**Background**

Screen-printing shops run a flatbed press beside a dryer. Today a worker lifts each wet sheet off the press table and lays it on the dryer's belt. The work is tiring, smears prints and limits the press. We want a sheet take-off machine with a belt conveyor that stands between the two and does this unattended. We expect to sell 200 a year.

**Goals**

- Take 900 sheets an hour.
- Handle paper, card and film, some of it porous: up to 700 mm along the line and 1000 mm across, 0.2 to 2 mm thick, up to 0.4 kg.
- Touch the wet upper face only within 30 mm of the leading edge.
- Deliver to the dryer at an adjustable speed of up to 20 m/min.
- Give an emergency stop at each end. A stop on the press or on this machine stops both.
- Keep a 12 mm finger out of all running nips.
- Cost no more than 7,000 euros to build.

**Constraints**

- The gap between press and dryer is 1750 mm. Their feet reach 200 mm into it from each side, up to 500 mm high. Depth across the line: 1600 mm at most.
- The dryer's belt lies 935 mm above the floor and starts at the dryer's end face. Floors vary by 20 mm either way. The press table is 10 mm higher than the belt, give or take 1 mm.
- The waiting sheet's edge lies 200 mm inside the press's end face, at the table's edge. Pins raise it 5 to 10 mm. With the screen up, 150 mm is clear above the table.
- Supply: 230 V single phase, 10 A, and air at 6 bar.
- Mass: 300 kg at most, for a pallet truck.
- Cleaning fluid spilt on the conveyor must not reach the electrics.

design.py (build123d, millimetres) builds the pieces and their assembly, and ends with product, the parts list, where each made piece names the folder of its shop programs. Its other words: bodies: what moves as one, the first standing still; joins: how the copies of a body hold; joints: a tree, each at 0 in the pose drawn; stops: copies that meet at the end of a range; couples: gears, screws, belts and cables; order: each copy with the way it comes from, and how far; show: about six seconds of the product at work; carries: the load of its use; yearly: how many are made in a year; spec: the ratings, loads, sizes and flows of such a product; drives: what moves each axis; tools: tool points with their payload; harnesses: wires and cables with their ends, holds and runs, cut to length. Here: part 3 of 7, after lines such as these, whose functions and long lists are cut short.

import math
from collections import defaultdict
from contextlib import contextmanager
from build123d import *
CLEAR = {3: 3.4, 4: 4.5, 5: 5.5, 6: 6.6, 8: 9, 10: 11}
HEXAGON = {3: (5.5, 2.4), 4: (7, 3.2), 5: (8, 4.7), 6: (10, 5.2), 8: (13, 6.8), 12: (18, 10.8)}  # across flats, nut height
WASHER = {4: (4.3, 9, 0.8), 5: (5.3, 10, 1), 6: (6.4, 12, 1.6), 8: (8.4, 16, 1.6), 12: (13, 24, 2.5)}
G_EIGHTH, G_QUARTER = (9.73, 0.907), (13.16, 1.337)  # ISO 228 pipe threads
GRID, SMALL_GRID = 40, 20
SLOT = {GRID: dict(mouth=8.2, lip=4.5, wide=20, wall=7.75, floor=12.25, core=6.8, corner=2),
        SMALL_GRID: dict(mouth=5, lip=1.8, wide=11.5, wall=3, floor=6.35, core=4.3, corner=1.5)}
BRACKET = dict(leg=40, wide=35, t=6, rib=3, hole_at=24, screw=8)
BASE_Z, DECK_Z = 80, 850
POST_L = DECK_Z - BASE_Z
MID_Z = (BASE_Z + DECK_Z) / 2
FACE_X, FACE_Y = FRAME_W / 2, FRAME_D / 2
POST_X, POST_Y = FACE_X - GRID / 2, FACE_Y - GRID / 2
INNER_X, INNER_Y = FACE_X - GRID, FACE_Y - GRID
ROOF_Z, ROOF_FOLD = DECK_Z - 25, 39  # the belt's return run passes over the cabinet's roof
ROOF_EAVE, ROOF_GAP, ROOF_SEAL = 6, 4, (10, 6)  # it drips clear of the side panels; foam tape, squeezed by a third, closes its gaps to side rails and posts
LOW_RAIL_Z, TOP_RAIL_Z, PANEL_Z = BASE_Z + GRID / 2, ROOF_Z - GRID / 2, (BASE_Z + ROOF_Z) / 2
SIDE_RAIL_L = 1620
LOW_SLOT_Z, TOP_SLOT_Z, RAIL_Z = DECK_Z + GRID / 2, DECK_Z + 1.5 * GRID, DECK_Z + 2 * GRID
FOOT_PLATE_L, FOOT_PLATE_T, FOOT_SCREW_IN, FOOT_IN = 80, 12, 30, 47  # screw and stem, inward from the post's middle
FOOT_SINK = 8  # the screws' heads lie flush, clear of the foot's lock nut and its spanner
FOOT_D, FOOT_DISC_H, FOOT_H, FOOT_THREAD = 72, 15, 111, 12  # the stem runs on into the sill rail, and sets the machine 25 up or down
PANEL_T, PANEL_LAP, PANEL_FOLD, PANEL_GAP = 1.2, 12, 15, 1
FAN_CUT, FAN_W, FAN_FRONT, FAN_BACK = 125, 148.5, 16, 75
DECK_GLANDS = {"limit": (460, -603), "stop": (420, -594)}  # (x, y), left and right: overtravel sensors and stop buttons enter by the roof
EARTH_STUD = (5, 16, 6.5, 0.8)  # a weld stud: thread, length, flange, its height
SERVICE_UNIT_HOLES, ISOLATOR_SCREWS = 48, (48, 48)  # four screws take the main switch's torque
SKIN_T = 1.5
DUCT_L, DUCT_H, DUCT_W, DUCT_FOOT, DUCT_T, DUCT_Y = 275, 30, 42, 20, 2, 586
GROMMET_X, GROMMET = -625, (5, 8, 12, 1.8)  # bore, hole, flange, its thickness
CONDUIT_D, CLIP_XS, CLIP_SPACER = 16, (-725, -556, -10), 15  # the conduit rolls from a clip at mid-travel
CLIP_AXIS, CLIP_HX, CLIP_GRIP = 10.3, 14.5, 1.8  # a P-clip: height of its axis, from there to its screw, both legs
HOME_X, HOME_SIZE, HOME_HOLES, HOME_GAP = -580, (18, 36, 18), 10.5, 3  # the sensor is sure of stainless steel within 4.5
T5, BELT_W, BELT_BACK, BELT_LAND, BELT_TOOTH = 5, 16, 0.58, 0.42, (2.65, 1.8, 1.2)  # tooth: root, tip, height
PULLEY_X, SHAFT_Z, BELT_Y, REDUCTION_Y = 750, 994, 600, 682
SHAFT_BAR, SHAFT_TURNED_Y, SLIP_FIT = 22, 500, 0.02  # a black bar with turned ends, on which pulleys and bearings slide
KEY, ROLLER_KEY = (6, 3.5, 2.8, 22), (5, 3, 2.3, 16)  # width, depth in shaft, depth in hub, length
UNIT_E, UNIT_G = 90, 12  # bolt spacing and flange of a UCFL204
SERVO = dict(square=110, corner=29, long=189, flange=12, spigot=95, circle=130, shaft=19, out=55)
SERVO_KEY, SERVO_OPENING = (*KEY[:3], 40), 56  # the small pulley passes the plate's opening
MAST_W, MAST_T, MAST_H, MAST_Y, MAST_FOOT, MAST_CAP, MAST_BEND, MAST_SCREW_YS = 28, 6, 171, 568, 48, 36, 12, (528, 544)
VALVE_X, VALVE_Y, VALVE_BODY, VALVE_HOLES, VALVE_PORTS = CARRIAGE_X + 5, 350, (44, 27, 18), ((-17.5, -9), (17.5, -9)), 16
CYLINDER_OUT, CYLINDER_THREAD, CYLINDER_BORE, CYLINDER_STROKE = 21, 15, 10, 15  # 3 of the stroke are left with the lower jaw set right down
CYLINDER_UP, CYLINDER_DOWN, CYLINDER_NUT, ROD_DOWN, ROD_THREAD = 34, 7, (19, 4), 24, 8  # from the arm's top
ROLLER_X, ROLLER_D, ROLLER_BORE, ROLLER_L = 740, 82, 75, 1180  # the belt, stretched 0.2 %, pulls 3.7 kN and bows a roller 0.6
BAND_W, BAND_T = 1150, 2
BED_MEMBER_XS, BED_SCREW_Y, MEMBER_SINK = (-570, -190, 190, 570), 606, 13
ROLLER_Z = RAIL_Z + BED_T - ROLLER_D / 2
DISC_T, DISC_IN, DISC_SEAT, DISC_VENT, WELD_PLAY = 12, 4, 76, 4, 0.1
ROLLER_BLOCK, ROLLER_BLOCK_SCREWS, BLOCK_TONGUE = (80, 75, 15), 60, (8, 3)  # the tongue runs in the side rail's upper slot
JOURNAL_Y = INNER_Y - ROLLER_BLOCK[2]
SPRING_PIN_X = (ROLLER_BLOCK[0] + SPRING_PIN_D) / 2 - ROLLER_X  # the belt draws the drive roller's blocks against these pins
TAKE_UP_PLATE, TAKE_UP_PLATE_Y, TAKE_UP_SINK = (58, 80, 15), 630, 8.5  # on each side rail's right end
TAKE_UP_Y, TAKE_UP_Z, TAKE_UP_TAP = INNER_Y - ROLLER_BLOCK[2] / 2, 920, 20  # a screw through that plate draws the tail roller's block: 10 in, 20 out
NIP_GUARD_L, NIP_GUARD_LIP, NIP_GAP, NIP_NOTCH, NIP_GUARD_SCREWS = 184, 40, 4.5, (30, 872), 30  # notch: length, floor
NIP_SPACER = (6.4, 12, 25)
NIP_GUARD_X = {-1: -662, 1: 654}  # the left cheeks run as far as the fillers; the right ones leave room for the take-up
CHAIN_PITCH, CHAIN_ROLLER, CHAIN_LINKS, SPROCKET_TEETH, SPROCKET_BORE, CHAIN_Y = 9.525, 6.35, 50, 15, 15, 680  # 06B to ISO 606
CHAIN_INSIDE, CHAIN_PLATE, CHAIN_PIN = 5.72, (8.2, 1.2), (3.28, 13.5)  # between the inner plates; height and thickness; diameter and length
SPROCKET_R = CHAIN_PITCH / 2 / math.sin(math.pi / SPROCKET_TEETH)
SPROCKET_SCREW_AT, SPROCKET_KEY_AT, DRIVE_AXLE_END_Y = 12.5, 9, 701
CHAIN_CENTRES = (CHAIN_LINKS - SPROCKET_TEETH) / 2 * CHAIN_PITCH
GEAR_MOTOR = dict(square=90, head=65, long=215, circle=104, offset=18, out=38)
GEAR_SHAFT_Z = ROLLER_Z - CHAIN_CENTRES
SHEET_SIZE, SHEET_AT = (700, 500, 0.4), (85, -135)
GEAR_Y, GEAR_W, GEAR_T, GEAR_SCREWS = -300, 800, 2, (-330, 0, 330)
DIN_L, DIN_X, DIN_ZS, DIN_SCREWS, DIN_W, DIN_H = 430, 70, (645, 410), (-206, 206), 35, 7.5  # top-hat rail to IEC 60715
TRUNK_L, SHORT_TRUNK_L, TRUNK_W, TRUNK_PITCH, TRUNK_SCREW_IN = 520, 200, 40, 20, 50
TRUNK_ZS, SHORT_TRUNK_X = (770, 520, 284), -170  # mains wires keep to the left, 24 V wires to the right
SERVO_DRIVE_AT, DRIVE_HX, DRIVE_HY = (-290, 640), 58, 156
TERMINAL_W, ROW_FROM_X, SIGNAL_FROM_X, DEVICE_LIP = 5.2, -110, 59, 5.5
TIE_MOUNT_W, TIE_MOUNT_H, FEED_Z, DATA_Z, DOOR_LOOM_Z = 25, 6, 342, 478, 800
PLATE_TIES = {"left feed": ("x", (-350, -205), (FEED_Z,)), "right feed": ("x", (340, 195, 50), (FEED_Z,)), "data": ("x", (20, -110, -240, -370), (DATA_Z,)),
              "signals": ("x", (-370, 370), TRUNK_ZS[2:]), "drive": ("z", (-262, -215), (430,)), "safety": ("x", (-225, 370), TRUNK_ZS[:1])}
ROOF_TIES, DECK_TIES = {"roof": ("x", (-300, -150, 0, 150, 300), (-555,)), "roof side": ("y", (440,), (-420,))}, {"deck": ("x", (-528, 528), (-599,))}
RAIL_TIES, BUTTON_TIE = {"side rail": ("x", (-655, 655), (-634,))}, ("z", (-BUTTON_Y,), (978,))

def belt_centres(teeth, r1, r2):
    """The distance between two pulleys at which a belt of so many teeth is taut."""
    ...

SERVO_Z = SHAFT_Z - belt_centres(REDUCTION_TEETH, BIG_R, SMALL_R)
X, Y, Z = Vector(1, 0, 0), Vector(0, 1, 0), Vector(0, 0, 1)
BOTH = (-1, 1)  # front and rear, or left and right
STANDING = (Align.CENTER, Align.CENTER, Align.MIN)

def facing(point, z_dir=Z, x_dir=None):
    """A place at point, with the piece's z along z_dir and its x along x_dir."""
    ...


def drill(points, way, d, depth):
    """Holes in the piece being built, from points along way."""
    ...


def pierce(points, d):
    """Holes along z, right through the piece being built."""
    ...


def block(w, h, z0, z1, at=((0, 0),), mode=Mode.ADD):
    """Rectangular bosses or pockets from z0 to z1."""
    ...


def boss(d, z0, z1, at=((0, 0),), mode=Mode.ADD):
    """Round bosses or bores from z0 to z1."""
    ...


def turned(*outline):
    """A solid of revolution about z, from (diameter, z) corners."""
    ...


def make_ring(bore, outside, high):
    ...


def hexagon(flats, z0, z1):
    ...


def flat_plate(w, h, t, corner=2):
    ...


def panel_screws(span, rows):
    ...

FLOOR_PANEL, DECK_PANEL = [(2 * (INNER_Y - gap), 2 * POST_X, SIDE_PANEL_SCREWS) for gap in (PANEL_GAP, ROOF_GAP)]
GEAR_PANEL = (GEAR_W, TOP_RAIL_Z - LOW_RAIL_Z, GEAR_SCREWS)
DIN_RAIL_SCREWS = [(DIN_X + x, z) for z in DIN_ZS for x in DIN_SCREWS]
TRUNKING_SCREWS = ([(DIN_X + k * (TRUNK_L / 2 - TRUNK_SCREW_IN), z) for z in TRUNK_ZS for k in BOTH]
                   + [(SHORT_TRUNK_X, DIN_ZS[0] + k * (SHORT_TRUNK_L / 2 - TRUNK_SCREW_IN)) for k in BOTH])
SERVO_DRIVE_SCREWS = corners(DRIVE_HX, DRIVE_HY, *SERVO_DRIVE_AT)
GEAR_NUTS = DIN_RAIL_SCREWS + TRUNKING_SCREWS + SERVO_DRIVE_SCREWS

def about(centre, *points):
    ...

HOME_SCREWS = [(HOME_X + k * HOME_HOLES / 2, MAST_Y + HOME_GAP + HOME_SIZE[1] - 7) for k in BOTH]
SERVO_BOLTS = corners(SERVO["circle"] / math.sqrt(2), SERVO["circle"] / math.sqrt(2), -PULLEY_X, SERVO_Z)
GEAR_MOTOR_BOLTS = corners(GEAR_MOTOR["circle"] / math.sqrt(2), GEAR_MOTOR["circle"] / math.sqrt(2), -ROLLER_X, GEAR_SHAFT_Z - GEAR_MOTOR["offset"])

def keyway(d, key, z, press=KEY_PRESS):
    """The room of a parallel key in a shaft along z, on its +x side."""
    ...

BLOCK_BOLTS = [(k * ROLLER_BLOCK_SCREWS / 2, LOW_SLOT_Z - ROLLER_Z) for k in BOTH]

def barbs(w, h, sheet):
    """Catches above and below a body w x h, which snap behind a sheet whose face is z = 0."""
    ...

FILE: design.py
def make_timing_belt(teeth, r1, r2):
    """A loop round a pulley at the origin and one further along x."""
    centres = belt_centres(teeth, r1, r2)
    lean = math.asin((r1 - r2) / centres)
    wrap, run = r1 * (math.pi / 2 + lean), centres * math.cos(lean)

    def point(s, out):
        """So far along the pitch line from its -x end, and so far outside it."""
        if s < wrap:
            return -(r1 + out) * math.cos(s / r1), (r1 + out) * math.sin(s / r1)
        if s < wrap + run:
            return (r1 + out) * math.sin(lean) + (s - wrap) * math.cos(lean), (r1 + out) * math.cos(lean) - (s - wrap) * math.sin(lean)
        left = (teeth * T5 / 2 - s) / r2
        return centres + (r2 + out) * math.cos(left), (r2 + out) * math.sin(left)

    root, tip, high = BELT_TOOTH
    tooth = [(-root / 2, 0), (-tip / 2, high), (tip / 2, high), (root / 2, 0)]
    upper = [point((k + 0.5) * T5 + u, -BELT_LAND - h) for k in range(teeth // 2) for u, h in tooth]
    (x1, y1), (x2, y2) = point(wrap, BELT_BACK), point(wrap + run, BELT_BACK)
    with BuildPart() as belt:
        with BuildLine(Plane.XY.offset(-BELT_W / 2)) as back:
            Line((x1, y1), (x2, y2))
            ThreePointArc((x2, y2), (centres + r2 + BELT_BACK, 0), (x2, -y2))
            Line((x2, -y2), (x1, -y1))
            ThreePointArc((x1, -y1), (-r1 - BELT_BACK, 0), (x1, y1))
        toothed = Wire.make_polygon([(x, y, -BELT_W / 2) for x, y in upper] + [(x, -y, -BELT_W / 2) for x, y in reversed(upper)])
        extrude(Face(back.wire(), [toothed]), amount=BELT_W, dir=Z, clean=False)
    return belt.part


# Oval flanged bearing unit UCFL204
UNIT_A = 113  # length of the flange
UNIT_W = 60  # width of the flange
UNIT_HOLE = 12  # bolt hole
UNIT_HUB = 25.5  # height of the housing
UNIT_I = 15  # height of the bearing's middle
UNIT_BORE = 20  # shaft diameter
UNIT_SEAT = 47  # ball seat of the insert
UNIT_B = 31  # inner ring's length
UNIT_SHORT = 12.7  # inner ring from the middle to its short end
UNIT_BO = 17  # insert's outer ring width
UNIT_RIM = 28.2  # inner ring's outside
UNIT_GRUB = 6  # two grub screws, 120 degrees apart
UNIT_KEY = 3  # hexagon key for them
UNIT_END = 4.8  # grub screws from the long end


def make_unit_housing():
    with BuildPart() as housing:
        with BuildSketch():
            Circle(UNIT_W / 2)
            with Locations((-UNIT_E / 2, 0), (UNIT_E / 2, 0)):
                Circle((UNIT_A - UNIT_E) / 2)
            make_hull()
        extrude(amount=UNIT_G)
        fillet(housing.edges().group_by(Axis.Z)[-1], 1.5)
        with Locations((0, 0, UNIT_G)):
            Cone(UNIT_W / 2 - 2, 0.46 * UNIT_W, UNIT_HUB - UNIT_G, align=(Align.CENTER, Align.CENTER, Align.MIN))
        with Locations(Pos(0, 0, (UNIT_G + UNIT_HUB) / 2 + 1) * Rot(0, 0, -50) * Rot(0, 90, 0)):  # the grease nipple
            Cylinder(3.5, UNIT_W / 2 + 4, align=(Align.CENTER, Align.CENTER, Align.MIN))
            Cylinder(2.2, UNIT_W / 2 + 8, align=(Align.CENTER, Align.CENTER, Align.MIN))
        with Locations((0, 0, UNIT_I)):
            Sphere(UNIT_SEAT / 2 + 0.05, mode=Mode.SUBTRACT)  # the insert swivels in this seat
        with Locations((0, 0, UNIT_I / 2)):
            Box(UNIT_SEAT + 0.1, UNIT_BO + 0.6, UNIT_I, mode=Mode.SUBTRACT)  # the insert goes in here, turned on edge
        Cylinder(0.43 * UNIT_W, 0.7 * UNIT_G, mode=Mode.SUBTRACT)  # the back is hollow
        with Locations((-UNIT_E / 2, 0), (UNIT_E / 2, 0)):
            Cylinder(UNIT_HOLE / 2, 3 * UNIT_G, mode=Mode.SUBTRACT)
    return housing.part


def make_unit_outer_ring():
    with BuildPart() as ring:
        Sphere(UNIT_SEAT / 2)
        Cylinder(UNIT_SEAT, UNIT_BO, mode=Mode.INTERSECT)
        Cylinder(UNIT_RIM / 2 + 0.05, UNIT_BO, mode=Mode.SUBTRACT)
        with Locations((0, 0, -UNIT_BO / 2), (0, 0, UNIT_BO / 2)):
            Cylinder(0.2 * UNIT_RIM + 0.3 * UNIT_SEAT, 2.4, mode=Mode.SUBTRACT)  # the seals lie a little deep
    return Pos(0, 0, UNIT_I) * ring.part


def make_unit_inner_ring():
    with BuildPart() as ring:
        Cylinder(UNIT_RIM / 2, UNIT_B, align=(Align.CENTER, Align.CENTER, Align.MIN))
        chamfer(ring.edges().filter_by(GeomType.CIRCLE), 0.6)
        Cylinder(UNIT_BORE / 2, 3 * UNIT_B, mode=Mode.SUBTRACT)
        for turn in (-100, 20):
            side = Pos(0, 0, UNIT_B - UNIT_END) * Rot(0, 0, turn) * Pos(UNIT_RIM / 2, 0, 0) * Rot(0, 90, 0)
            with Locations(side):
                Cylinder(UNIT_GRUB / 2, 1.6, mode=Mode.SUBTRACT)  # a grub screw, just under the surface
            with BuildSketch(Plane(side)):
                RegularPolygon(UNIT_KEY / math.sqrt(3), 6)
            extrude(amount=-3, mode=Mode.SUBTRACT)
    return Pos(0, 0, UNIT_I - UNIT_SHORT) * ring.part


def make_inner_ring(bearing):
    return make_ring(bearing[0], bearing[1], bearing[3])


def make_outer_ring(bearing):
    return make_ring(bearing[1] + 0.1, bearing[2], bearing[3])


SERVO_PLUGS, SERVO_PLUG_OUT, SERVO_PLUG_LOW = (115, 165), 10, 26  # power and encoder, behind the flange


def make_servo_case():
    """The flange's face is z = 0; the plugs point to -y."""
    square, long = SERVO["square"], SERVO["long"]
    holes = about((-PULLEY_X, SERVO_Z), *SERVO_BOLTS)
    with BuildPart() as case:
        with BuildSketch():
            RectangleRounded(square, square, 6)
        extrude(amount=-SERVO["flange"])
        with BuildSketch() as body:
            Rectangle(square, square)
            chamfer(body.vertices(), SERVO["corner"])
            fillet(body.vertices(), 12)
        extrude(amount=-long)
        boss(SERVO["spigot"] - 2 * SLIP_FIT, 0, 4)
        boss(CLEAR[8], 0, -SERVO["flange"], holes, Mode.SUBTRACT)
        with Locations(*[facing((-SERVO_PLUG_LOW, 0, -z), -Y) for z in SERVO_PLUGS]):
            Cylinder(12, square / 2 + SERVO_PLUG_OUT, align=STANDING)
        boss(SERVO["shaft"] + 0.1, 4, -120, mode=Mode.SUBTRACT)
    return case.part


def motor_shaft(d, inside, out, key):
    with BuildPart() as shaft:
        add(turned((0, -inside), (d, -inside), (d, out - 0.8), (d - 1.6, out), (0, out)))
        add(keyway(d, key, out - 3 - key[3] / 2, press=0))
    return shaft.part


def make_servo_shaft():
    return motor_shaft(SERVO["shaft"], 119.9, SERVO["out"], SERVO_KEY)


def make_gear_motor_case():
    """The output shaft is z, the gearhead's face z = 0."""
    middle, head = [(0, -GEAR_MOTOR["offset"])], GEAR_MOTOR["head"]
    with BuildPart() as case:
        with BuildSketch():
            with Locations(*middle):
                RectangleRounded(GEAR_MOTOR["square"], GEAR_MOTOR["square"], 6)
        extrude(amount=-head)
        boss(GEAR_MOTOR["square"] - 3, -head, 45 - GEAR_MOTOR["long"], middle)
        boss(GEAR_MOTOR["square"] + 2, 45 - GEAR_MOTOR["long"], -GEAR_MOTOR["long"], middle)  # fan cowl
        block(30, 44, -head - 25, -head - 80, [(-52, -GEAR_MOTOR["offset"])])  # terminal box
        boss(34, 0, 5)
        pierce(about((-ROLLER_X, GEAR_SHAFT_Z), *GEAR_MOTOR_BOLTS), CLEAR[6])
        boss(SPROCKET_BORE + 0.1, 5, -45, mode=Mode.SUBTRACT)
    return case.part


def make_gear_motor_shaft():
    return motor_shaft(SPROCKET_BORE, 44.9, GEAR_MOTOR["out"], ROLLER_KEY)


def make_sprocket():
    """The teeth are centred on z = 0, the hub points to +z, a gap and the keyway to +x."""
    seat = CHAIN_ROLLER / 2 + 0.08
    with BuildPart() as sprocket:
        add(turned((SPROCKET_BORE, -2.65), (40, -2.65), (49.5, -1.4), (49.5, 1.4), (40, 2.65), (34, 2.65), (34, 22.35), (SPROCKET_BORE, 22.35)))
        with BuildSketch():
            with PolarLocations(SPROCKET_R - CHAIN_ROLLER / 2 + seat, SPROCKET_TEETH):  # the rollers bear on the root circle
                Circle(seat)
                Polygon((-1.3, -2.95), (3, -4.9), (3, 4.9), (-1.3, 2.95), align=None)
        extrude(amount=2.65, both=True, mode=Mode.SUBTRACT)
        block(2 * ROLLER_KEY[2], ROLLER_KEY[0], -3, 23, [(SPROCKET_BORE / 2, 0)], Mode.SUBTRACT)
        for way in (X, Y):
            drill([(0, 0, SPROCKET_SCREW_AT)], way, 5, 20)
    return sprocket.part


def make_roller_chain():
    """Round a sprocket at the origin and one further along x; a roller lies at each far end."""
    def pin(k):
        wrap = SPROCKET_TEETH / 4
        if k > CHAIN_LINKS / 2:
            return pin(CHAIN_LINKS - k)[0], -pin(CHAIN_LINKS - k)[1]
        if k > CHAIN_LINKS / 4:
            return CHAIN_CENTRES - pin(CHAIN_LINKS / 2 - k)[0], pin(CHAIN_LINKS / 2 - k)[1]
        turn = min(k, wrap) * math.tau / SPROCKET_TEETH
        return max(k - wrap, 0) * CHAIN_PITCH - SPROCKET_R * math.cos(turn), SPROCKET_R * math.sin(turn)

    with BuildPart() as chain:
        for first in (0, 1):  # inner links, then outer links
            face = CHAIN_INSIDE / 2 + first * (CHAIN_PLATE[1] + 0.1)
            with BuildSketch(Plane.XY.offset(face), Plane.XY.offset(-face - CHAIN_PLATE[1])):
                for k in range(first, CHAIN_LINKS, 2):
                    SlotCenterPoint((Vector(pin(k)) + Vector(pin(k + 1))) / 2, pin(k), CHAIN_PLATE[0])
            extrude(amount=CHAIN_PLATE[1])
        for d, length in ((CHAIN_ROLLER, CHAIN_INSIDE), CHAIN_PIN):
            boss(d, -length / 2, length / 2, [pin(k) for k in range(CHAIN_LINKS)])
    return chain.part


def make_conveyor_belt():
    with BuildPart() as band:
        with BuildSketch():
            SlotCenterToCenter(2 * ROLLER_X, ROLLER_D + 2 * BAND_T)
            SlotCenterToCenter(2 * ROLLER_X, ROLLER_D, mode=Mode.SUBTRACT)
        extrude(amount=BAND_W / 2, both=True)
    return band.part


def make_printed_sheet():
    return flat_plate(*SHEET_SIZE)


# ---------------------------------------------------------------- bought pneumatics
ELBOW_AXIS, ELBOW_REACH, TEE_AXIS, TEE_REACH, STRAIGHT_REACH = 10, 18.5, 14, 22, 21
SPOOL_D, SPOOL_L, SPOOL_STROKE, VALVE_DRILLING = 8, 30, 6, 3.5
SLEEVE_AT, SLEEVE_L, SLEEVE_STROKE, SLEEVE_BORE, SHUT_OFF_L = 14, 20, 9, 14, 55
HASP_AT, HASP_W, HASP_T, HASP_HOLE = (21, 49), 12, 2, 6.5  # two ears take a padlock when the air is shut off


def make_cylinder_body():
    """The arm's top is z = 0; the rod points down, the port up."""
    with BuildPart() as body:
        boss(CYLINDER_THREAD, -CYLINDER_DOWN, CYLINDER_UP)
        add(hexagon(17, CYLINDER_UP - 16, CYLINDER_UP - 10))
        boss(5, CYLINDER_UP, CYLINDER_UP - 5, mode=Mode.SUBTRACT)
        boss(2, CYLINDER_UP, 0, mode=Mode.SUBTRACT)
        boss(CYLINDER_BORE, CYLINDER_UP - 8, CYLINDER_UP - 14 - CYLINDER_STROKE, mode=Mode.SUBTRACT)
        boss(5.1, CYLINDER_UP - 8, -CYLINDER_DOWN, mode=Mode.SUBTRACT)
    return body.part


def make_cylinder_rod():
    piston, top, end = CYLINDER_BORE - 0.1, CYLINDER_UP - 8, -ROD_DOWN - ROD_THREAD
    return turned((0, end), (4, end), (4, -ROD_DOWN), (5, -ROD_DOWN), (5, top - 6), (piston, top - 6), (piston, top), (0, top))


def make_throttle_elbow():
    """Its needle meters the air into the cylinder, is set to close the jaw in 0.1 s, and is locked by the nut; the air leaves freely."""
    with BuildPart() as elbow:
        boss(5, 0, -4)
        add(hexagon(8, 0, 4))
        boss(10, 4, ELBOW_AXIS + 6)
        add(hexagon(7, ELBOW_AXIS + 6, ELBOW_AXIS + 8))
        boss(3, ELBOW_AXIS + 8, ELBOW_AXIS + 9)
        boss(6, ELBOW_AXIS + 9, ELBOW_AXIS + 13)
        with Locations(facing((-5.5, 0, ELBOW_AXIS), X)):
            Cylinder(5.25, ELBOW_REACH + 5.5, align=STANDING)
        boss(2.5, -4, ELBOW_AXIS, mode=Mode.SUBTRACT)
        drill([(ELBOW_REACH, 0, ELBOW_AXIS)], -X, 4, ELBOW_REACH + 2)
    return elbow.part


def make_branch_tee():
    with BuildPart() as tee:
        boss(G_EIGHTH[0], 0, -6)
        add(hexagon(13, 0, 5))
        boss(11, 5, TEE_AXIS)
        with Locations(facing((0, 0, TEE_AXIS), X)):
            Cylinder(6.5, 2 * TEE_REACH - 6)
            Cylinder(5, 2 * TEE_REACH)
            Cylinder(2, 2 * TEE_REACH, mode=Mode.SUBTRACT)
        boss(3, -6, TEE_AXIS, mode=Mode.SUBTRACT)
    return tee.part


def make_straight_fitting(thread, tube):
    with BuildPart() as fitting:
        add(turned((4, -6), (thread, -6), (thread, 0), (tube + 5, 0), (tube + 5, STRAIGHT_REACH), (tube, STRAIGHT_REACH), (tube, 4), (4, 4)))
        add(hexagon(round(thread) + 3, 0, 10))
    return fitting.part


def make_silencer():
    with BuildPart() as silencer:
        add(turned((0, -6), (G_EIGHTH[0], -6), (G_EIGHTH[0], 4), (7, 18), (0, 18)))
        add(hexagon(12, 0, 4))
    return silencer.part

def make_valve_body():
    w, deep, high = VALVE_BODY
    with BuildPart() as body:
        block(w, deep, 0, high)
        block(5, deep - 6, 0.5, high - 0.5, [(-w / 2 - 2.5, 0)])
        pierce(VALVE_HOLES, CLEAR[3])
        drill([(0, -deep / 2, high / 2)], Y, G_EIGHTH[0], 8)
        drill([(k * VALVE_PORTS / 2, deep / 2, high / 2) for k in BOTH], -Y, G_EIGHTH[0], 8)
        drill([(-(SPOOL_L + SPOOL_STROKE) / 2, 0, high / 2)], X, SPOOL_D, SPOOL_L + SPOOL_STROKE)
        drill([(0, 0, high / 2)], -Y, VALVE_DRILLING, deep / 2)
        drill([(k * SPOOL_STROKE, 0, high / 2) for k in BOTH], Y, VALVE_DRILLING, deep / 2)
    return body.part


def make_valve_spool():
    """The outlet lies at z = 0. At rest the waist joins it to the exhaust; the coil shifts the waist to the supply."""
    land, first, last, end = SPOOL_D - 0.04, -VALVE_DRILLING / 2, SPOOL_STROKE + VALVE_DRILLING / 2, (SPOOL_L + SPOOL_STROKE) / 2
    return turned((0, end - SPOOL_L), (land, end - SPOOL_L), (land, first), (3, first), (3, last), (land, last), (land, end), (0, end))


def make_shut_off_body():
    """A hand slide valve: two blind bores, each with a cross hole under the sleeve. Air comes from +z."""
    middle = SLEEVE_AT + SLEEVE_L / 2
    with BuildPart() as body:
        boss(G_QUARTER[0], 0, -6)
        boss(SLEEVE_BORE - 0.04, 0, SHUT_OFF_L)
        add(hexagon(19, 0, SLEEVE_AT))
        add(hexagon(19, SLEEVE_AT + SLEEVE_L + SLEEVE_STROKE, SHUT_OFF_L))
        boss(G_QUARTER[0], SHUT_OFF_L, SHUT_OFF_L - 9, mode=Mode.SUBTRACT)
        boss(7, -6, middle - 1.5, mode=Mode.SUBTRACT)
        boss(7, middle + 1.5, SHUT_OFF_L, mode=Mode.SUBTRACT)
        drill([(-SLEEVE_BORE / 2, 0, middle + 4 * k) for k in BOTH], X, 4, SLEEVE_BORE)
        block(HASP_W + 6, HASP_T, HASP_AT[1] - HASP_W / 2, HASP_AT[1] + HASP_W / 2, [(HASP_AT[0] - 3, 0.6 * HASP_T)])
        drill([(HASP_AT[0], 0, HASP_AT[1])], Y, HASP_HOLE, 2 * HASP_T)
    return body.part


def make_shut_off_sleeve():
    """Its groove joins both cross holes; slid back, it shuts the supply and vents the machine."""
    eye = HASP_AT[1] - SLEEVE_AT - SLEEVE_STROKE
    with BuildPart() as sleeve:
        add(turned((SLEEVE_BORE, 0), (26, 0), (28, 1), (28, SLEEVE_L - 1), (26, SLEEVE_L), (SLEEVE_BORE, SLEEVE_L),
                   (SLEEVE_BORE, SLEEVE_L - 4), (21, SLEEVE_L - 4), (21, 4), (SLEEVE_BORE, 4)))
        block(HASP_W + 2, HASP_T, SLEEVE_L / 2, eye + HASP_W / 2, [(HASP_AT[0] - 1, -0.6 * HASP_T)])
        drill([(HASP_AT[0], 0, eye)], -Y, HASP_HOLE, 2 * HASP_T)
    return sleeve.part


COIL_X, COIL_PLUG_Y = VALVE_BODY[0] / 2 + 25, 38


def make_valve_coil():
    w, deep, high = VALVE_BODY
    with BuildPart() as coil:
        block(12, deep - 4, 0.5, high - 0.5, [(w / 2 + 6, 0)])
        block(26, deep, 0.5, high, [(COIL_X, 0)])
        block(17, COIL_PLUG_Y, 1, high - 1, [(COIL_X, COIL_PLUG_Y / 2)])
    return coil.part


SERVICE_UNIT_L, SERVICE_UNIT_OFF, SERVICE_BRACKET_T = 94, 30, 4


def make_service_unit():
    """The wall is z = 0 and y is up; air passes toward +x."""
    with BuildPart() as unit:
        block(SERVICE_UNIT_L, 28, SERVICE_UNIT_OFF - 20, SERVICE_UNIT_OFF + 20)
        for x, way, d, length in ((-27, -Y, 34, 88), (27, -Y, 34, 88), (-27, Y, 29, 68), (27, Y, 16, 36)):  # bowls, knob, drip dome
            with Locations(facing((x, 0, SERVICE_UNIT_OFF), way)):
                Cylinder(d / 2, length, align=STANDING)
        boss(38, SERVICE_UNIT_OFF + 20, SERVICE_UNIT_OFF + 43, [(-27, 0)])  # gauge
        block(14, SERVICE_UNIT_HOLES + 14, 0, SERVICE_BRACKET_T)
        block(4, 24, 0, SERVICE_UNIT_OFF)
        pierce([(0, k * SERVICE_UNIT_HOLES / 2) for k in BOTH], CLEAR[5])
        for k in BOTH:
            drill([(k * SERVICE_UNIT_L / 2, 0, SERVICE_UNIT_OFF)], -k * X, G_QUARTER[0], 9)
        drill([(-SERVICE_UNIT_L / 2, 0, SERVICE_UNIT_OFF)], X, 7, SERVICE_UNIT_L)  # the way through filter, regulator and oiler
    return unit.part


def make_bulkhead(thread, flats, out, inside, bore):
    """A gland; its hexagon seats on the panel, z = 0."""
    with BuildPart() as body:
        add(turned((0, -inside), (thread, -inside), (thread, 0), (flats - 1, 0), (flats - 1, out - 4), (flats - 6, out), (0, out)))
        add(hexagon(flats, 0, 6))
        pierce([(0, 0)], bore)
    return body.part


# ---------------------------------------------------------------- bought electrics
# Rubber-lined P-clip
CLIP_D = CONDUIT_D  # diameter of the cable, pipe or hose that it holds
CLIP_W = 12  # width of the steel band
CLIP_T = 0.8  # thickness of the band
CLIP_LINER = 1.5  # thickness of the rubber under the band
CLIP_BEND = 1.5  # inner radius of the upper leg's bend
CLIP_HOLE = 5.3  # screw hole
CLIP_END = 20.5  # from the bundle's axis to the legs' end
CLIP_RUN = 7.0  # straight rubber on the lower leg
CLIP_ARC = 294  # how far the rubber goes round the loop
CLIP_WIDE = 14.4  # width over the rubber


def make_clip_band():
    r, b = CLIP_D / 2 + CLIP_LINER + CLIP_T / 2, CLIP_BEND + CLIP_T / 2  # to the middle of the band: the loop, the upper leg's bend
    zl, zu = r + CLIP_T / 2, 1.5 * CLIP_T + 0.2
    fall = math.asin((zl - zu - b) / (r + b))
    xb = (r + b) * math.cos(fall)
    deg = math.degrees(fall)
    with BuildPart() as band:
        with BuildLine(Plane.XZ) as path:
            Line((CLIP_END, CLIP_T / 2), (0, CLIP_T / 2))
            CenterArc((0, zl), r, -90, -270 - deg)
            CenterArc((xb, zu + b), b, 180 - deg, 90 + deg)
            Line((xb, zu), (CLIP_END, zu))
        with BuildSketch(Plane(origin=(CLIP_END, 0, CLIP_T / 2), x_dir=(0, 1, 0), z_dir=(-1, 0, 0))):
            Rectangle(CLIP_W, CLIP_T)
        sweep(path=path.line)
        with Locations((CLIP_HX, 0)):
            Cylinder(CLIP_HOLE / 2, 10, mode=Mode.SUBTRACT)
        fillet(band.edges().filter_by(Axis.Z).group_by(Axis.X)[-1], 0.4 * CLIP_W)  # the legs' rounded ends
    return band.part


def make_clip_liner():
    r = CLIP_D / 2 + CLIP_LINER  # the band's inside
    zl = r + CLIP_T
    with BuildPart() as liner:
        with BuildSketch(Plane.YZ) as channel:  # a channel that grips the band's edges
            with Locations((0, (CLIP_T + CLIP_LINER - 0.8) / 2)):
                Rectangle(CLIP_WIDE, CLIP_T + CLIP_LINER + 0.8)
            with Locations((0, CLIP_T / 2)):
                Rectangle(CLIP_W + 0.1, CLIP_T + 0.1, mode=Mode.SUBTRACT)
            with Locations((0, -0.5)):
                Rectangle(CLIP_W - 4, 1.2, mode=Mode.SUBTRACT)
        extrude(amount=CLIP_RUN)
        revolve(channel.sketch, axis=Axis((0, 0, zl), (0, 1, 0)), revolution_arc=CLIP_ARC)
        split(bisect_by=Plane.XY)  # the screw presses the lips flat on the face below
    return liner.part


def make_home_sensor():
    """Its face is y = 0."""
    w, deep, high = HOME_SIZE
    with BuildPart() as sensor:
        block(w, deep, 0, high, [(0, deep / 2)])
        chamfer(sensor.edges().filter_by(Axis.Y).group_by(Axis.Z)[-1], 1)
        pierce(about((HOME_X, MAST_Y + HOME_GAP), *HOME_SCREWS), CLEAR[3])
    return sensor.part


def make_overtravel_sensor():
    return turned((0, 0), (12, 0), (12, -42), (10, -42), (10, -50), (0, -50))


def make_filter(back):
    """A louvred filter that snaps into a panel, with a fan behind it if back is deep enough."""
    with BuildPart() as grille:
        add(flat_plate(FAN_W, FAN_W, FAN_FRONT, 6))
        block(FAN_CUT - 1, FAN_CUT - 1, 0, -back)
        add(barbs(FAN_CUT - 1, FAN_CUT - 1, PANEL_T))
        boss(FAN_CUT - 10, FAN_FRONT - 3, -back, mode=Mode.SUBTRACT)
        block(FAN_CUT - 5, 6, FAN_FRONT - 3, FAN_FRONT, [(0, 12 * k) for k in range(-4, 5)], Mode.SUBTRACT)
        if back == FAN_BACK:
            boss(50, 36 - back, -back)
            block(FAN_CUT - 5, 2, 2 - back, -back, [(0, 9 * k) for k in range(-5, 6)])  # finger guard
    return grille.part


def make_din_rail():
    half = [(13.5, 0), (13.5, DIN_H - 1), (DIN_W / 2, DIN_H - 1), (DIN_W / 2, DIN_H), (12.5, DIN_H), (12.5, 1)]
    with BuildPart() as rail:
        with BuildSketch(Plane.YZ):
            Polygon(*half, *[(-y, z) for y, z in reversed(half)], align=None)
        extrude(amount=DIN_L / 2, both=True)
        pierce([(x, 0) for x in DIN_SCREWS], CLEAR[4])
    return rail.part


# Rail devices: width, height, depth, height of the nose, depth of the shoulders, clamps a side, their pitch
DEVICE = {"Main breaker": (35.6, 85, 68, 45, 44, 2, 17.8), "Branch breaker": (17.8, 85, 68, 45, 44, 1, 17.8), "Contactor": (45, 58, 73, 34.8, 51.1, 7, 6),
          "Power supply": (55, 90, 100, 60, 50, 6, 7.5), "PLC": (110, 80, 75, 56, 32, 20, 5), "Relay": (15.8, 80, 62, 30, 32, 2, 7.9),
          "Safety relay": (135, 94, 111, 56, 40, 24, 5), "Fuse terminal": (8.2, 72, 56, 45, 32, 1, 8.2), "End stop": (9.5, 44, 28, 30, 20, 0, 0),
          **dict.fromkeys(("Terminal", "Earth terminal"), (TERMINAL_W, 47.7, 42, 33.4, 31.5, 1, TERMINAL_W))}
WIRE_ENTRY = 0.55  # of the shoulders' depth
BRIDGE_PIN, BRIDGE_DEEP, BRIDGE_LANE = 3, 10, 4

# For each cable that leaves the plate, the nets of its clamps from left to right: on the mains terminals, under the PLC and on top of the safety relay
MAINS_STRIP = {"servo": ["L_SERVO", "N_SERVO", "PE"], "frame": ["PE"], "belt": ["L_BELT", "N1", "PE"], "switch": ["N1", "N_ON", "L_CONTROL", "L_ON"],
               "fan": ["L_ON", "N_ON", "PE"], "feeder": ["L", "N", "PE", "PE"]}
PLC_STRIP = {"feed": ["+24V"], "valve": ["GRIP", "0V"], "home": ["+24V", "0V", "HOME"], "limit 1": ["+24V", "0V", "LIMIT1"],
             "drive": ["+24V", "0V", "PULSE", "DIR", "ENABLE", "READY"], "limit 2": ["+24V", "0V", "LIMIT2"]}
SAFETY_STRIP = {"torque off": ["QUICK_STOP", "0V", "STO1", "STO2"], "press stop": ["S71", "S72", "S81", "S82", "OUT13", "OUT14", "OUT23", "OUT24"],
                "left stop": ["S11", "S12", "S21", "S22"], "right stop": ["S51", "S52", "S61", "S62"], "left door": ["S31", "S32"], "right door": ["S41", "S42"]}
NETS = MAINS_STRIP | PLC_STRIP | SAFETY_STRIP | {"press": ["HEAD1", "HEAD2", "PERMIT1", "PERMIT2"]}
MAINS_NETS = [net for nets in MAINS_STRIP.values() for net in nets]
BRIDGES = {"L_ON": ("Short bridge", -1), "N1": ("Middle bridge", 1), "N_ON": ("Long bridge", 1)}  # piece, lane


def make_rail_device(name):
    """Its lips take the flanges of a rail along x, whose face is z = DEVICE_LIP."""
    w, h, deep, nose, shoulder, clamps, pitch = DEVICE[name]
    entry, front = DEVICE_LIP + WIRE_ENTRY * shoulder, DEVICE_LIP + deep
    with BuildPart() as device:
        block(w, h, 0, DEVICE_LIP + shoulder)
        block(w, nose, 0, front)
        block(w, DIN_W - 3, 0, DEVICE_LIP, mode=Mode.SUBTRACT)
        block(w, DIN_W + 0.2, DEVICE_LIP - 1.2, DEVICE_LIP, mode=Mode.SUBTRACT)
        if clamps:
            sides = [-1] if name == "Power supply" else BOTH
            block(min(0.7 * pitch, 8), 16, entry - 3, entry + 3, [((n - (clamps - 1) / 2) * pitch, k * h / 2) for n in range(clamps) for k in sides], Mode.SUBTRACT)
        if "breaker" in name:
            block(w - 5, 6, front, front + 8, [(0, 5)])
        if name == "Terminal":
            block(BRIDGE_PIN, BRIDGE_PIN, front - BRIDGE_DEEP - 1, front, [(0, k * BRIDGE_LANE) for k in BOTH], Mode.SUBTRACT)
    return device.part


def make_bridge(net):
    """A plug-in bridge with a pin for each terminal of one net, and the pins between broken out; the first stands at the origin."""
    pins = [((n - MAINS_NETS.index(net)) * TERMINAL_W, 0) for n, other in enumerate(MAINS_NETS) if other == net]
    with BuildPart() as bridge:
        block(pins[-1][0] + TERMINAL_W, 5, 0, 4, [(pins[-1][0] / 2, 0)])
        block(BRIDGE_PIN + 0.04, BRIDGE_PIN + 0.04, -BRIDGE_DEEP, 0, pins)
    return bridge.part


def make_grommet():
    """The sheet's outer face is z = 0."""
    bore, hole, flange, lip = GROMMET
    with BuildPart() as grommet:
        add(turned((bore, lip), (flange, lip), (flange, 0), (hole, 0), (hole, -DUCT_T), (flange, -DUCT_T), (flange, -DUCT_T - lip), (bore, -DUCT_T - lip)))
        fillet([rim.sort_by(SortBy.RADIUS)[-1] for rim in (grommet.edges().group_by(Axis.Z)[k] for k in (0, -1))], 0.6 * lip)
    return grommet.part


def make_tie_mount():
    with BuildPart() as mount:
        add(flat_plate(TIE_MOUNT_W, TIE_MOUNT_W, 2))
        block(12, 8, 2, TIE_MOUNT_H)
        block(6, 8, 2, TIE_MOUNT_H - 1.5, mode=Mode.SUBTRACT)
    return mount.part


# Servo drive
DRIVE_W = 70  # width
DRIVE_H = 168  # height
DRIVE_D = 180  # depth
DRIVE_HOLE = 5  # screw hole
DRIVE_SINK = 54  # depth of the heat sink
DRIVE_STO_AT = (0, (DRIVE_H - 5 * DRIVE_HOLE) / 2, DRIVE_D - 18)  # socket for quick stop and safe torque off, on top


def make_drive_sink():
    with BuildPart() as sink:
        Box(DRIVE_W, DRIVE_H, 3, align=(Align.CENTER, Align.CENTER, Align.MIN))  # back plate
        Box(DRIVE_W, DRIVE_H - 5 * DRIVE_HOLE, DRIVE_SINK, align=(Align.CENTER, Align.CENTER, Align.MIN))
        with Locations((0, 0, 5)):
            with GridLocations(DRIVE_W / 8, 1, 7, 1):
                Box(DRIVE_W / 14, DRIVE_H, DRIVE_SINK - 9, align=(Align.CENTER, Align.CENTER, Align.MIN), mode=Mode.SUBTRACT)  # air ways between the fins
        with GridLocations(max(DRIVE_HX, 1), DRIVE_HY, 2 if DRIVE_HX else 1, 2):
            Cylinder(DRIVE_HOLE / 2, 20, mode=Mode.SUBTRACT)
    return sink.part


def make_drive_housing():
    high = DRIVE_H - 5 * DRIVE_HOLE
    with BuildPart() as housing:
        with Locations((0, 0, DRIVE_SINK)):
            Box(DRIVE_W, high, DRIVE_D - DRIVE_SINK - 2, align=(Align.CENTER, Align.CENTER, Align.MIN))
        fillet(housing.edges().filter_by(Axis.Y).group_by(Axis.Z)[-1], 4)
        with Locations((0, high / 2, (DRIVE_SINK + DRIVE_D) / 2), (0, -high / 2, (DRIVE_SINK + DRIVE_D) / 2)):
            with GridLocations(DRIVE_W / 8, 1, 6, 1):
                Box(DRIVE_W / 20, 4, (DRIVE_D - DRIVE_SINK) * 0.5, mode=Mode.SUBTRACT)  # vents
        with Locations((0, high * 0.4, DRIVE_D - 2)):
            Box(DRIVE_W * 0.8, high * 0.12, 2, align=(Align.CENTER, Align.CENTER, Align.MIN))  # display and keys
        with Locations(*[(DRIVE_W * 0.2, high * y, DRIVE_D - 2) for y in (0.2, 0.05, -0.12, -0.32)]):
            Box(12, high * 0.11, 8, mode=Mode.SUBTRACT)  # sockets for bus, signals and encoder
        with Locations((-DRIVE_W * 0.2, -high * 0.08, DRIVE_D - 2)):
            Box(min(DRIVE_W * 0.3, 30), high * 0.62, 10, mode=Mode.SUBTRACT)  # power and motor terminals
        with Locations(DRIVE_STO_AT):
            Box(17, 12, 12, mode=Mode.SUBTRACT)
    return housing.part


def make_trunking(length):
    slots = length // TRUNK_PITCH // 2
    with BuildPart() as duct:
        block(length, TRUNK_W, 0, TRUNK_W)
        block(length, TRUNK_W + 1, TRUNK_W - 2, TRUNK_W)
        block(length, TRUNK_W - 3, 1.5, TRUNK_W, mode=Mode.SUBTRACT)
        block(TRUNK_PITCH / 2, TRUNK_W + 1, 8, TRUNK_W, [(TRUNK_PITCH * k, 0) for k in range(1 - slots, slots)], Mode.SUBTRACT)
        pierce([(k * (length / 2 - TRUNK_SCREW_IN), 0) for k in BOTH], CLEAR[4])
    return duct.part


def make_trunking_lid(length):
    with BuildPart() as lid:
        block(length, TRUNK_W + 4, TRUNK_W - 4, TRUNK_W + 1.5)
        block(length, TRUNK_W + 1, TRUNK_W - 2, TRUNK_W, mode=Mode.SUBTRACT)
        block(length, TRUNK_W, TRUNK_W - 4, TRUNK_W, mode=Mode.SUBTRACT)
    return lid.part


# ---------------------------------------------------------------- places, in the order of assembly
PLACES, BODIES, PROFILES, JOINS, ORDER = defaultdict(list), defaultdict(list), [], [], []
NUTS_IN, GLANDS, MOUNTS, STUDS = {}, {}, {}, {}
OPEN_STEPS, OPEN_BODY = [ORDER], ["frame"]
SIDE = {-1: "front", 1: "rear"}


def place(piece, *places):
    """Gives copies of a piece their places, on the body that is being built, and returns their names."""
    names = [f"{piece}-{len(PLACES[piece]) + k + 1}" for k in range(len(places))]
    PLACES[piece] += places
    BODIES[OPEN_BODY[-1]] += names
    return names


def fit(names, way=None, travel=60, **how):
    """A step of the order: these copies go in from way."""
    OPEN_STEPS[-1].append({"put": names, **({"from": list(way.normalized()), "travel": travel} if way else {}), **how})
    return names


def join(names, other, kind):
    JOINS.extend([name, other, kind] for name in names)


@contextmanager
def moving(body):
    OPEN_BODY.append(body)
    yield
    OPEN_BODY.pop()


@contextmanager
def group(name, way=None, travel=60, **how):
    """What is built aside, and then goes in from way."""
    OPEN_STEPS.append([])
    yield
    steps = OPEN_STEPS.pop()
    OPEN_STEPS[-1].append({"group": name, "steps": steps})
    fit(["@" + name], way, travel, **how)


def fit_profile(piece, at, length, way=None, cells=1, grid=GRID):
    """A profile goes in with its slot nuts, which slide in from one end beforehand."""
    name, = place(piece, at)
    PROFILES.append((name, at, (grid, cells * grid, length)))
    with group(f"{name} with its nuts", way, 100):
        fit([name])
        NUTS_IN[name] = fit([], at.z_axis.direction, length + 30)
    return name


def screws(kind, d, length, points, out, sunk=0, path=None):
    """Screws whose heads bear at points, on a face that looks toward out and lies so deep among other things, or at the end of this path."""
    names = place(f"{kind} M{d}x{length}", *[facing(p, out) for p in points])
    return fit(names, path=path) if path else fit(names, out, length + sunk + 2)


def slot_screws(kind, d, length, points, out, grip, sunk=0, path=None):
    """Screws through grip into slot nuts; the points lie in the slots' mouths."""
    for point in map(Vector, points):
        name, at, size = next(p for p in PROFILES if all(abs(u) < s / 2 for u, s in zip((p[1].inverse() * Pos(point - out)).position, p[2])))
        nut = "Slot nut" if size[0] == GRID else "Small slot nut"
        NUTS_IN[name] += place(f"{nut} M{d}", facing(point - out * SLOT[size[0]]["lip"], out, at.z_axis.direction))
    return screws(kind, d, length, [Vector(p) + out * grip for p in points], out, sunk, path)


def nuts(d, points, out, washer=False, kind="Nut"):
    if washer:
        fit(place(f"Washer M{d}", *[facing(p, out) for p in points]), out, 25)
        points = [Vector(p) + out * WASHER[d][2] for p in points]
    return fit(place(f"{kind} M{d}", *[facing(p, out) for p in points]), out, 25)


def on(at, points, z=0):
    """(x, y) points of a placed piece, in the machine."""
    return [(at * Pos(x, y, z)).position for x, y in points]


def fit_bracket(corner, a, b, piece="Corner bracket", size=BRACKET, lengths=(16, 16), kind="Cap screw"):
    """A bracket in the corner between two profiles, with its legs along a and b."""
    corner = Vector(corner)
    fit(place(piece, facing(corner, b, a)), a + b, 12)
    for along, out, length in ((a, b, lengths[0]), (b, a, lengths[1])):
        slot_screws(kind, size["screw"], length, [corner + along * size["hole_at"]], out, size["t"], size["leg"])


def set_screws(at, z, d, length, shaft_d, key):
    """Two set screws in a hub: one on the key, one on the shaft."""
    for way, proud in ((at.x_axis.direction, key[0] - key[1]), (at.y_axis.direction, 0)):
        point = (at * Pos(0, 0, z)).position + way * (shaft_d / 2 + proud + length)
        fit(place(f"Thread lock set screw M{d}x{length}", facing(point, way)), way, 2 * length)


def fit_panel_screws(at, size, t, sunk=0):
    """A toothed washer under the first screw bonds the panel to the frame."""
    out, (first, *others) = at.z_axis.direction, on(at, panel_screws(*size[1:]), -t)
    fit(place("Contact washer", facing(first + out * t, out)), out, 15 + sunk)
    slot_screws("Button screw", 6, 14, [first], out, t + WASHER[6][2], sunk)
    slot_screws("Button screw", 6, 12, others, out, t, sunk)


@contextmanager
def fitted_panel(piece, size, middle, out, x_dir, t=PANEL_T, sunk=0):
    """A panel gets what it carries on the bench, and is then screwed to the frame."""
    at = facing(Vector(middle) + out * t, out, x_dir)
    name, = place(piece, at)
    with group(f"{name} with its fittings", out, 90):
        fit([name])
        yield name
    fit_panel_screws(at, size, t, sunk)


def fit_cover(piece, size, middle, out, x_dir):
    """A panel that carries nothing."""
    at = facing(Vector(middle) + out * PANEL_T, out, x_dir)
    fit(place(piece, at), out, 40)
    fit_panel_screws(at, size, PANEL_T)


def fit_bulkhead(at, piece="Cable gland", nut="Gland nut"):
    name, = fit(place(piece, at), at.z_axis.direction, 30)
    fit(place(nut, at * facing((0, 0, -PANEL_T), -Z)), -at.z_axis.direction, 30)
    return name


def fit_tie_mounts(sheet, rows, spot, out):
    """Mounts on a face that looks toward out; spot gives the point of two coordinates on it. A bundle runs along a mount's y."""
    for name, (axis, firsts, seconds) in rows.items():
        across = out.cross({"x": X, "y": Y, "z": Z}[axis])
        MOUNTS[name] = fit(place("Tie mount", *[facing(spot(u, v), out, across) for u in firsts for v in seconds]), out, 20)
        join(MOUNTS[name], sheet, "glue")


def fit_clip(at):
    band, liner = fit(place("Clip band", at) + place("Clip liner", at), at.z_axis.direction, 40)
    return liner


def fit_earth_stud(name, sheet, point, out):
    """The ring terminal will lie on its first nut."""
    stud, = fit(place("Earth stud", facing(point, out)), out)
    join([stud], sheet, "weld")
    STUDS[name] = stud, OPEN_BODY[-1], Vector(point) + out * (EARTH_STUD[3] + HEXAGON[EARTH_STUD[0]][1]), out


# Frame
fit_profile("Left post", Pos(-POST_X, -POST_Y, MID_Z), POST_L)
fit_profile("Sill rail", facing((0, -POST_Y, LOW_RAIL_Z), X), 2 * INNER_X, X)
fit_profile("Right post", Pos(POST_X, -POST_Y, MID_Z), POST_L, X)
for i in BOTH:
    for z in (LOW_RAIL_Z, TOP_RAIL_Z):
        fit_profile("Cross rail", facing((i * POST_X, 0, z), Y), 2 * INNER_Y, Y)
    fit_profile("Rear post", Pos(i * POST_X, POST_Y, MID_Z), POST_L, Y)
fit_profile("Sill rail", facing((0, POST_Y, LOW_RAIL_Z), X), 2 * INNER_X, Y)
for z in (LOW_RAIL_Z, TOP_RAIL_Z):
    fit_profile("Plate rail", facing((0, GEAR_Y + GRID / 2, z), X), 2 * INNER_X, Z)
    for i in BOTH:
        fit_bracket((i * INNER_X, GEAR_Y + GRID, z), -i * X, Y)
for i in BOTH:
    for s in BOTH:
        fit_bracket((i * POST_X, s * INNER_Y, BASE_Z + GRID), -s * Y, Z)
        fit_bracket((i * POST_X, s * INNER_Y, ROOF_Z - GRID), -s * Y, -Z)
        fit_bracket((i * INNER_X, s * INNER_Y, LOW_RAIL_Z), -i * X, -s * Y)
        fit(place("Foot plate", facing((i * POST_X, s * POST_Y, BASE_Z), Z, -i * X)), -Z)
        screws("Cap screw", 8, 25, [(i * POST_X, s * POST_Y, BASE_Z - FOOT_PLATE_T + FOOT_SINK)], -Z)
        slot_screws("Cap screw", 8, 14, [(i * (POST_X - FOOT_SCREW_IN), s * POST_Y, BASE_Z)], -Z, FOOT_PLATE_T - FOOT_SINK)
        with group(f"foot {len(PLACES['Levelling foot']) + 1}", -Z):
            fit(place("Levelling foot", Pos(i * (POST_X - FOOT_IN), s * POST_Y, 0)))
            fit(place("Thin nut M12", facing((i * (POST_X - FOOT_IN), s * POST_Y, BASE_Z - FOOT_PLATE_T), -Z)), Z, FOOT_H)  # locks the height
fit_cover("Floor panel", FLOOR_PANEL, (0, 0, BASE_Z), -Z, -Y)

# Electrical plate
GEAR_FACE = facing((0, GEAR_Y - GEAR_T, 0), -Y)
TRUNKING_PLACES = {"Trunking": [GEAR_FACE * Pos(DIN_X, z) for z in TRUNK_ZS], "Short trunking": [GEAR_FACE * Location((SHORT_TRUNK_X, DIN_ZS[0]), 90)]}
UPPER_ROW = ["Main breaker", "Branch breaker", "Branch breaker", "Contactor", "Contactor", "End stop", "Power supply", "End stop", "Safety relay"]


def fit_row(rail, devices, x, z):
    """Devices side by side from x onward, between two end stops."""
    units, x = [], x - DEVICE["End stop"][0]
    for device in ["End stop", *devices, "End stop"]:
        units += fit(place(device, GEAR_FACE * Pos(x + DEVICE[device][0] / 2, z, DIN_H - DEVICE_LIP)), X, DIN_L)
        x += DEVICE[device][0]
    join([unit for unit in units if unit.startswith("End stop")], rail, "clamp")
    return units[1:-1]


def fit_mains_strip(rail):
    units = fit_row(rail, ["Earth terminal" if net == "PE" else "Terminal" for net in MAINS_NETS], ROW_FROM_X, DIN_ZS[1])
    for net, (piece, lane) in BRIDGES.items():
        at = GEAR_FACE * Pos(ROW_FROM_X + (MAINS_NETS.index(net) + 0.5) * TERMINAL_W, DIN_ZS[1] + lane * BRIDGE_LANE, DIN_H + DEVICE["Terminal"][2])
        bridge, = fit(place(piece, at), -Y, 20)
        join([unit for unit, other in zip(units, MAINS_NETS) if other == net], bridge, "press")
    return {name: [units.pop(0) for _ in nets] for name, nets in MAINS_STRIP.items()}


with fitted_panel("Electrical plate", GEAR_PANEL, (0, GEAR_Y, PANEL_Z), -Y, X, GEAR_T, sunk=DRIVE_D) as gear_plate:
    join(fit(place("Clinch nut M4", *[facing(p, Y) for p in on(GEAR_FACE, GEAR_NUTS, -GEAR_T)]), Y, 10), gear_plate, "press")
    with group("row of devices", -Y):
        rail, = fit(place("DIN rail", GEAR_FACE * Pos(DIN_X, DIN_ZS[0])))
        fit_row(rail, UPPER_ROW, ROW_FROM_X, DIN_ZS[0])
    with group("row of terminals", -Y):
        rail, = fit(place("DIN rail", GEAR_FACE * Pos(DIN_X, DIN_ZS[1])))
        TERMINALS = fit_mains_strip(rail)
        signal_row = fit_row(rail, ["Fuse terminal", "PLC", "Relay", "Relay"], SIGNAL_FROM_X, DIN_ZS[1])
        TERMINALS["press"] = signal_row[-2:]  # the first relay has its coil below, the second its contact
    screws("Pan screw", 4, 8, on(GEAR_FACE, DIN_RAIL_SCREWS, 1), -Y)
    TRUNKINGS = {piece: fit(place(piece, *places), -Y) for piece, places in TRUNKING_PLACES.items()}
    screws("Pan screw", 4, 8, on(GEAR_FACE, TRUNKING_SCREWS, 1.5), -Y)
    fit_tie_mounts(gear_plate, PLATE_TIES, lambda x, z: (x, GEAR_Y - GEAR_T, z), -Y)
    fit([place(piece, GEAR_FACE * Pos(*SERVO_DRIVE_AT))[0] for piece in ("Servo drive sink", "Servo drive housing")], -Y)
    screws("Thread lock pan screw", 4, 8, on(GEAR_FACE, SERVO_DRIVE_SCREWS, 3), -Y)
with fitted_panel("Deck panel", DECK_PANEL, (0, 0, ROOF_Z), Z, Y) as roof:
    for lead, (x, y) in DECK_GLANDS.items():
        for n, i in enumerate(BOTH, 1):
            GLANDS[f"{lead} {n}"] = fit_bulkhead(facing((i * x, y, ROOF_Z), -Z), "Sensor gland", "Sensor gland nut")
    fit_tie_mounts(roof, ROOF_TIES, lambda x, y: (x, y, ROOF_Z), -Z)
    fit_tie_mounts(roof, DECK_TIES, lambda x, y: (x, y, ROOF_Z + PANEL_T), Z)
    for s in BOTH:
        join(fit(place("Roof seal", facing((0, s * (INNER_Y - ROOF_GAP), ROOF_Z + ROOF_FOLD), s * Y, -s * X)), s * Y, 20), roof, "glue")


# Side rails and conveyor
def fit_side_rail(s):
    rail = fit_profile(f"{SIDE[s].title()} side rail", facing((0, s * POST_Y, DECK_Z + GRID), -s * X, -s * Y), SIDE_RAIL_L, s * Y, cells=2)
    join(fit(place("Spring pin", facing((SPRING_PIN_X, s * FACE_Y, DECK_Z + GRID), s * Y, -s * Z)), s * Y), rail, "press")
    for i in BOTH:
        fit_bracket((i * FACE_X, s * POST_Y, DECK_Z), i * X, -Z)


def fit_roller(body, i):
    """With its blocks and their slack bolts, it slides in along the side rails' slots from their left (-1) or right end."""
    x = i * ROLLER_X
    with group(body, i * X, 150):
        with moving(body):
            tube, = fit(place("Roller tube", facing((x, 0, ROLLER_Z), Y)))
        for s in BOTH:
            with moving(body), group(f"{SIDE[s]} end of the {body}", s * Y, 30):
                disc, = fit(place("Roller disc", facing((x, s * (ROLLER_L / 2 - DISC_IN), ROLLER_Z), -s * Y)))
                axle, = fit(place("Drive axle" if i < 0 < s else "Stub axle", facing((x, 0, ROLLER_Z), s * Y, Z)), s * Y, 30)
            join([axle, tube], disc, "weld")
            seat = facing((x, s * JOURNAL_Y, ROLLER_Z), s * Y)
            with moving(body):
                inner = place("Roller bearing inner ring", seat)
            fit(inner + place("Roller bearing outer ring", seat), s * Y, 120)
            join(inner, axle, "press")
            at = facing((x, s * INNER_Y, ROLLER_Z), -s * Y, s * X)
            with group(f"{SIDE[s]} block of the {body}", s * Y, 120):
                fit(place("Roller block" if i < 0 else f"{SIDE[s].title()} take-up block", at))
                screws("Hexagon bolt", 8, 25, on(at, BLOCK_BOLTS, ROLLER_BLOCK[2]), -s * Y)  # an open spanner reaches them from below
                fit(place("Slot nut M8", *[facing(p, -s * Y) for p in on(at, BLOCK_BOLTS, -SLOT[GRID]["lip"])]), s * Y, 20)


fit_side_rail(1)
for x in BED_MEMBER_XS:
    fit_profile("Bed member", facing((x, 0, TOP_SLOT_Z), Y), 2 * INNER_Y, Z)
fit_side_rail(-1)
for s in BOTH:
    screws("Cap screw", 8, 45, [(x, s * (FACE_Y - MEMBER_SINK), TOP_SLOT_Z) for x in BED_MEMBER_XS], s * Y)
fit_roller("drive roller", -1)
fit_roller("tail roller", 1)
TAKE_UP_FACE_X = SIDE_RAIL_L / 2 + TAKE_UP_PLATE[2]
for s in BOTH:
    fit(place("Take-up plate", facing((SIDE_RAIL_L / 2, s * TAKE_UP_PLATE_Y, DECK_Z + GRID), X, s * Y)), X)
    screws("Cap screw", 8, 25, [(TAKE_UP_FACE_X - TAKE_UP_SINK, s * POST_Y, z) for z in (LOW_SLOT_Z, TOP_SLOT_Z)], X, TAKE_UP_SINK)
    fit(place("Washer M8", facing((TAKE_UP_FACE_X, s * TAKE_UP_Y, TAKE_UP_Z), X)), X, 20)
    screws("Thread lock hexagon bolt", 8, 70, [(TAKE_UP_FACE_X + WASHER[8][2], s * TAKE_UP_Y, TAKE_UP_Z)], X)  # it tracks the running belt from outside
    for i in BOTH:
        feet = [(NIP_GUARD_X[i] + k * NIP_GUARD_SCREWS / 2, s * INNER_Y, TOP_SLOT_Z) for k in BOTH]
        fit(place("Guard spacer", *[facing(p, -s * Y) for p in feet]), -s * Y, 20)
        fit(place("Nip guard", facing((NIP_GUARD_X[i], s * (INNER_Y - NIP_SPACER[2]), TOP_SLOT_Z), Z, -s * X)), -Z, 100)
        slot_screws("Button screw", 6, 35, feet, -s * Y, NIP_SPACER[2] + SKIN_T)
fit_tie_mounts("Front side rail-1", RAIL_TIES, lambda x, y: (x, y, DECK_Z), -Z)
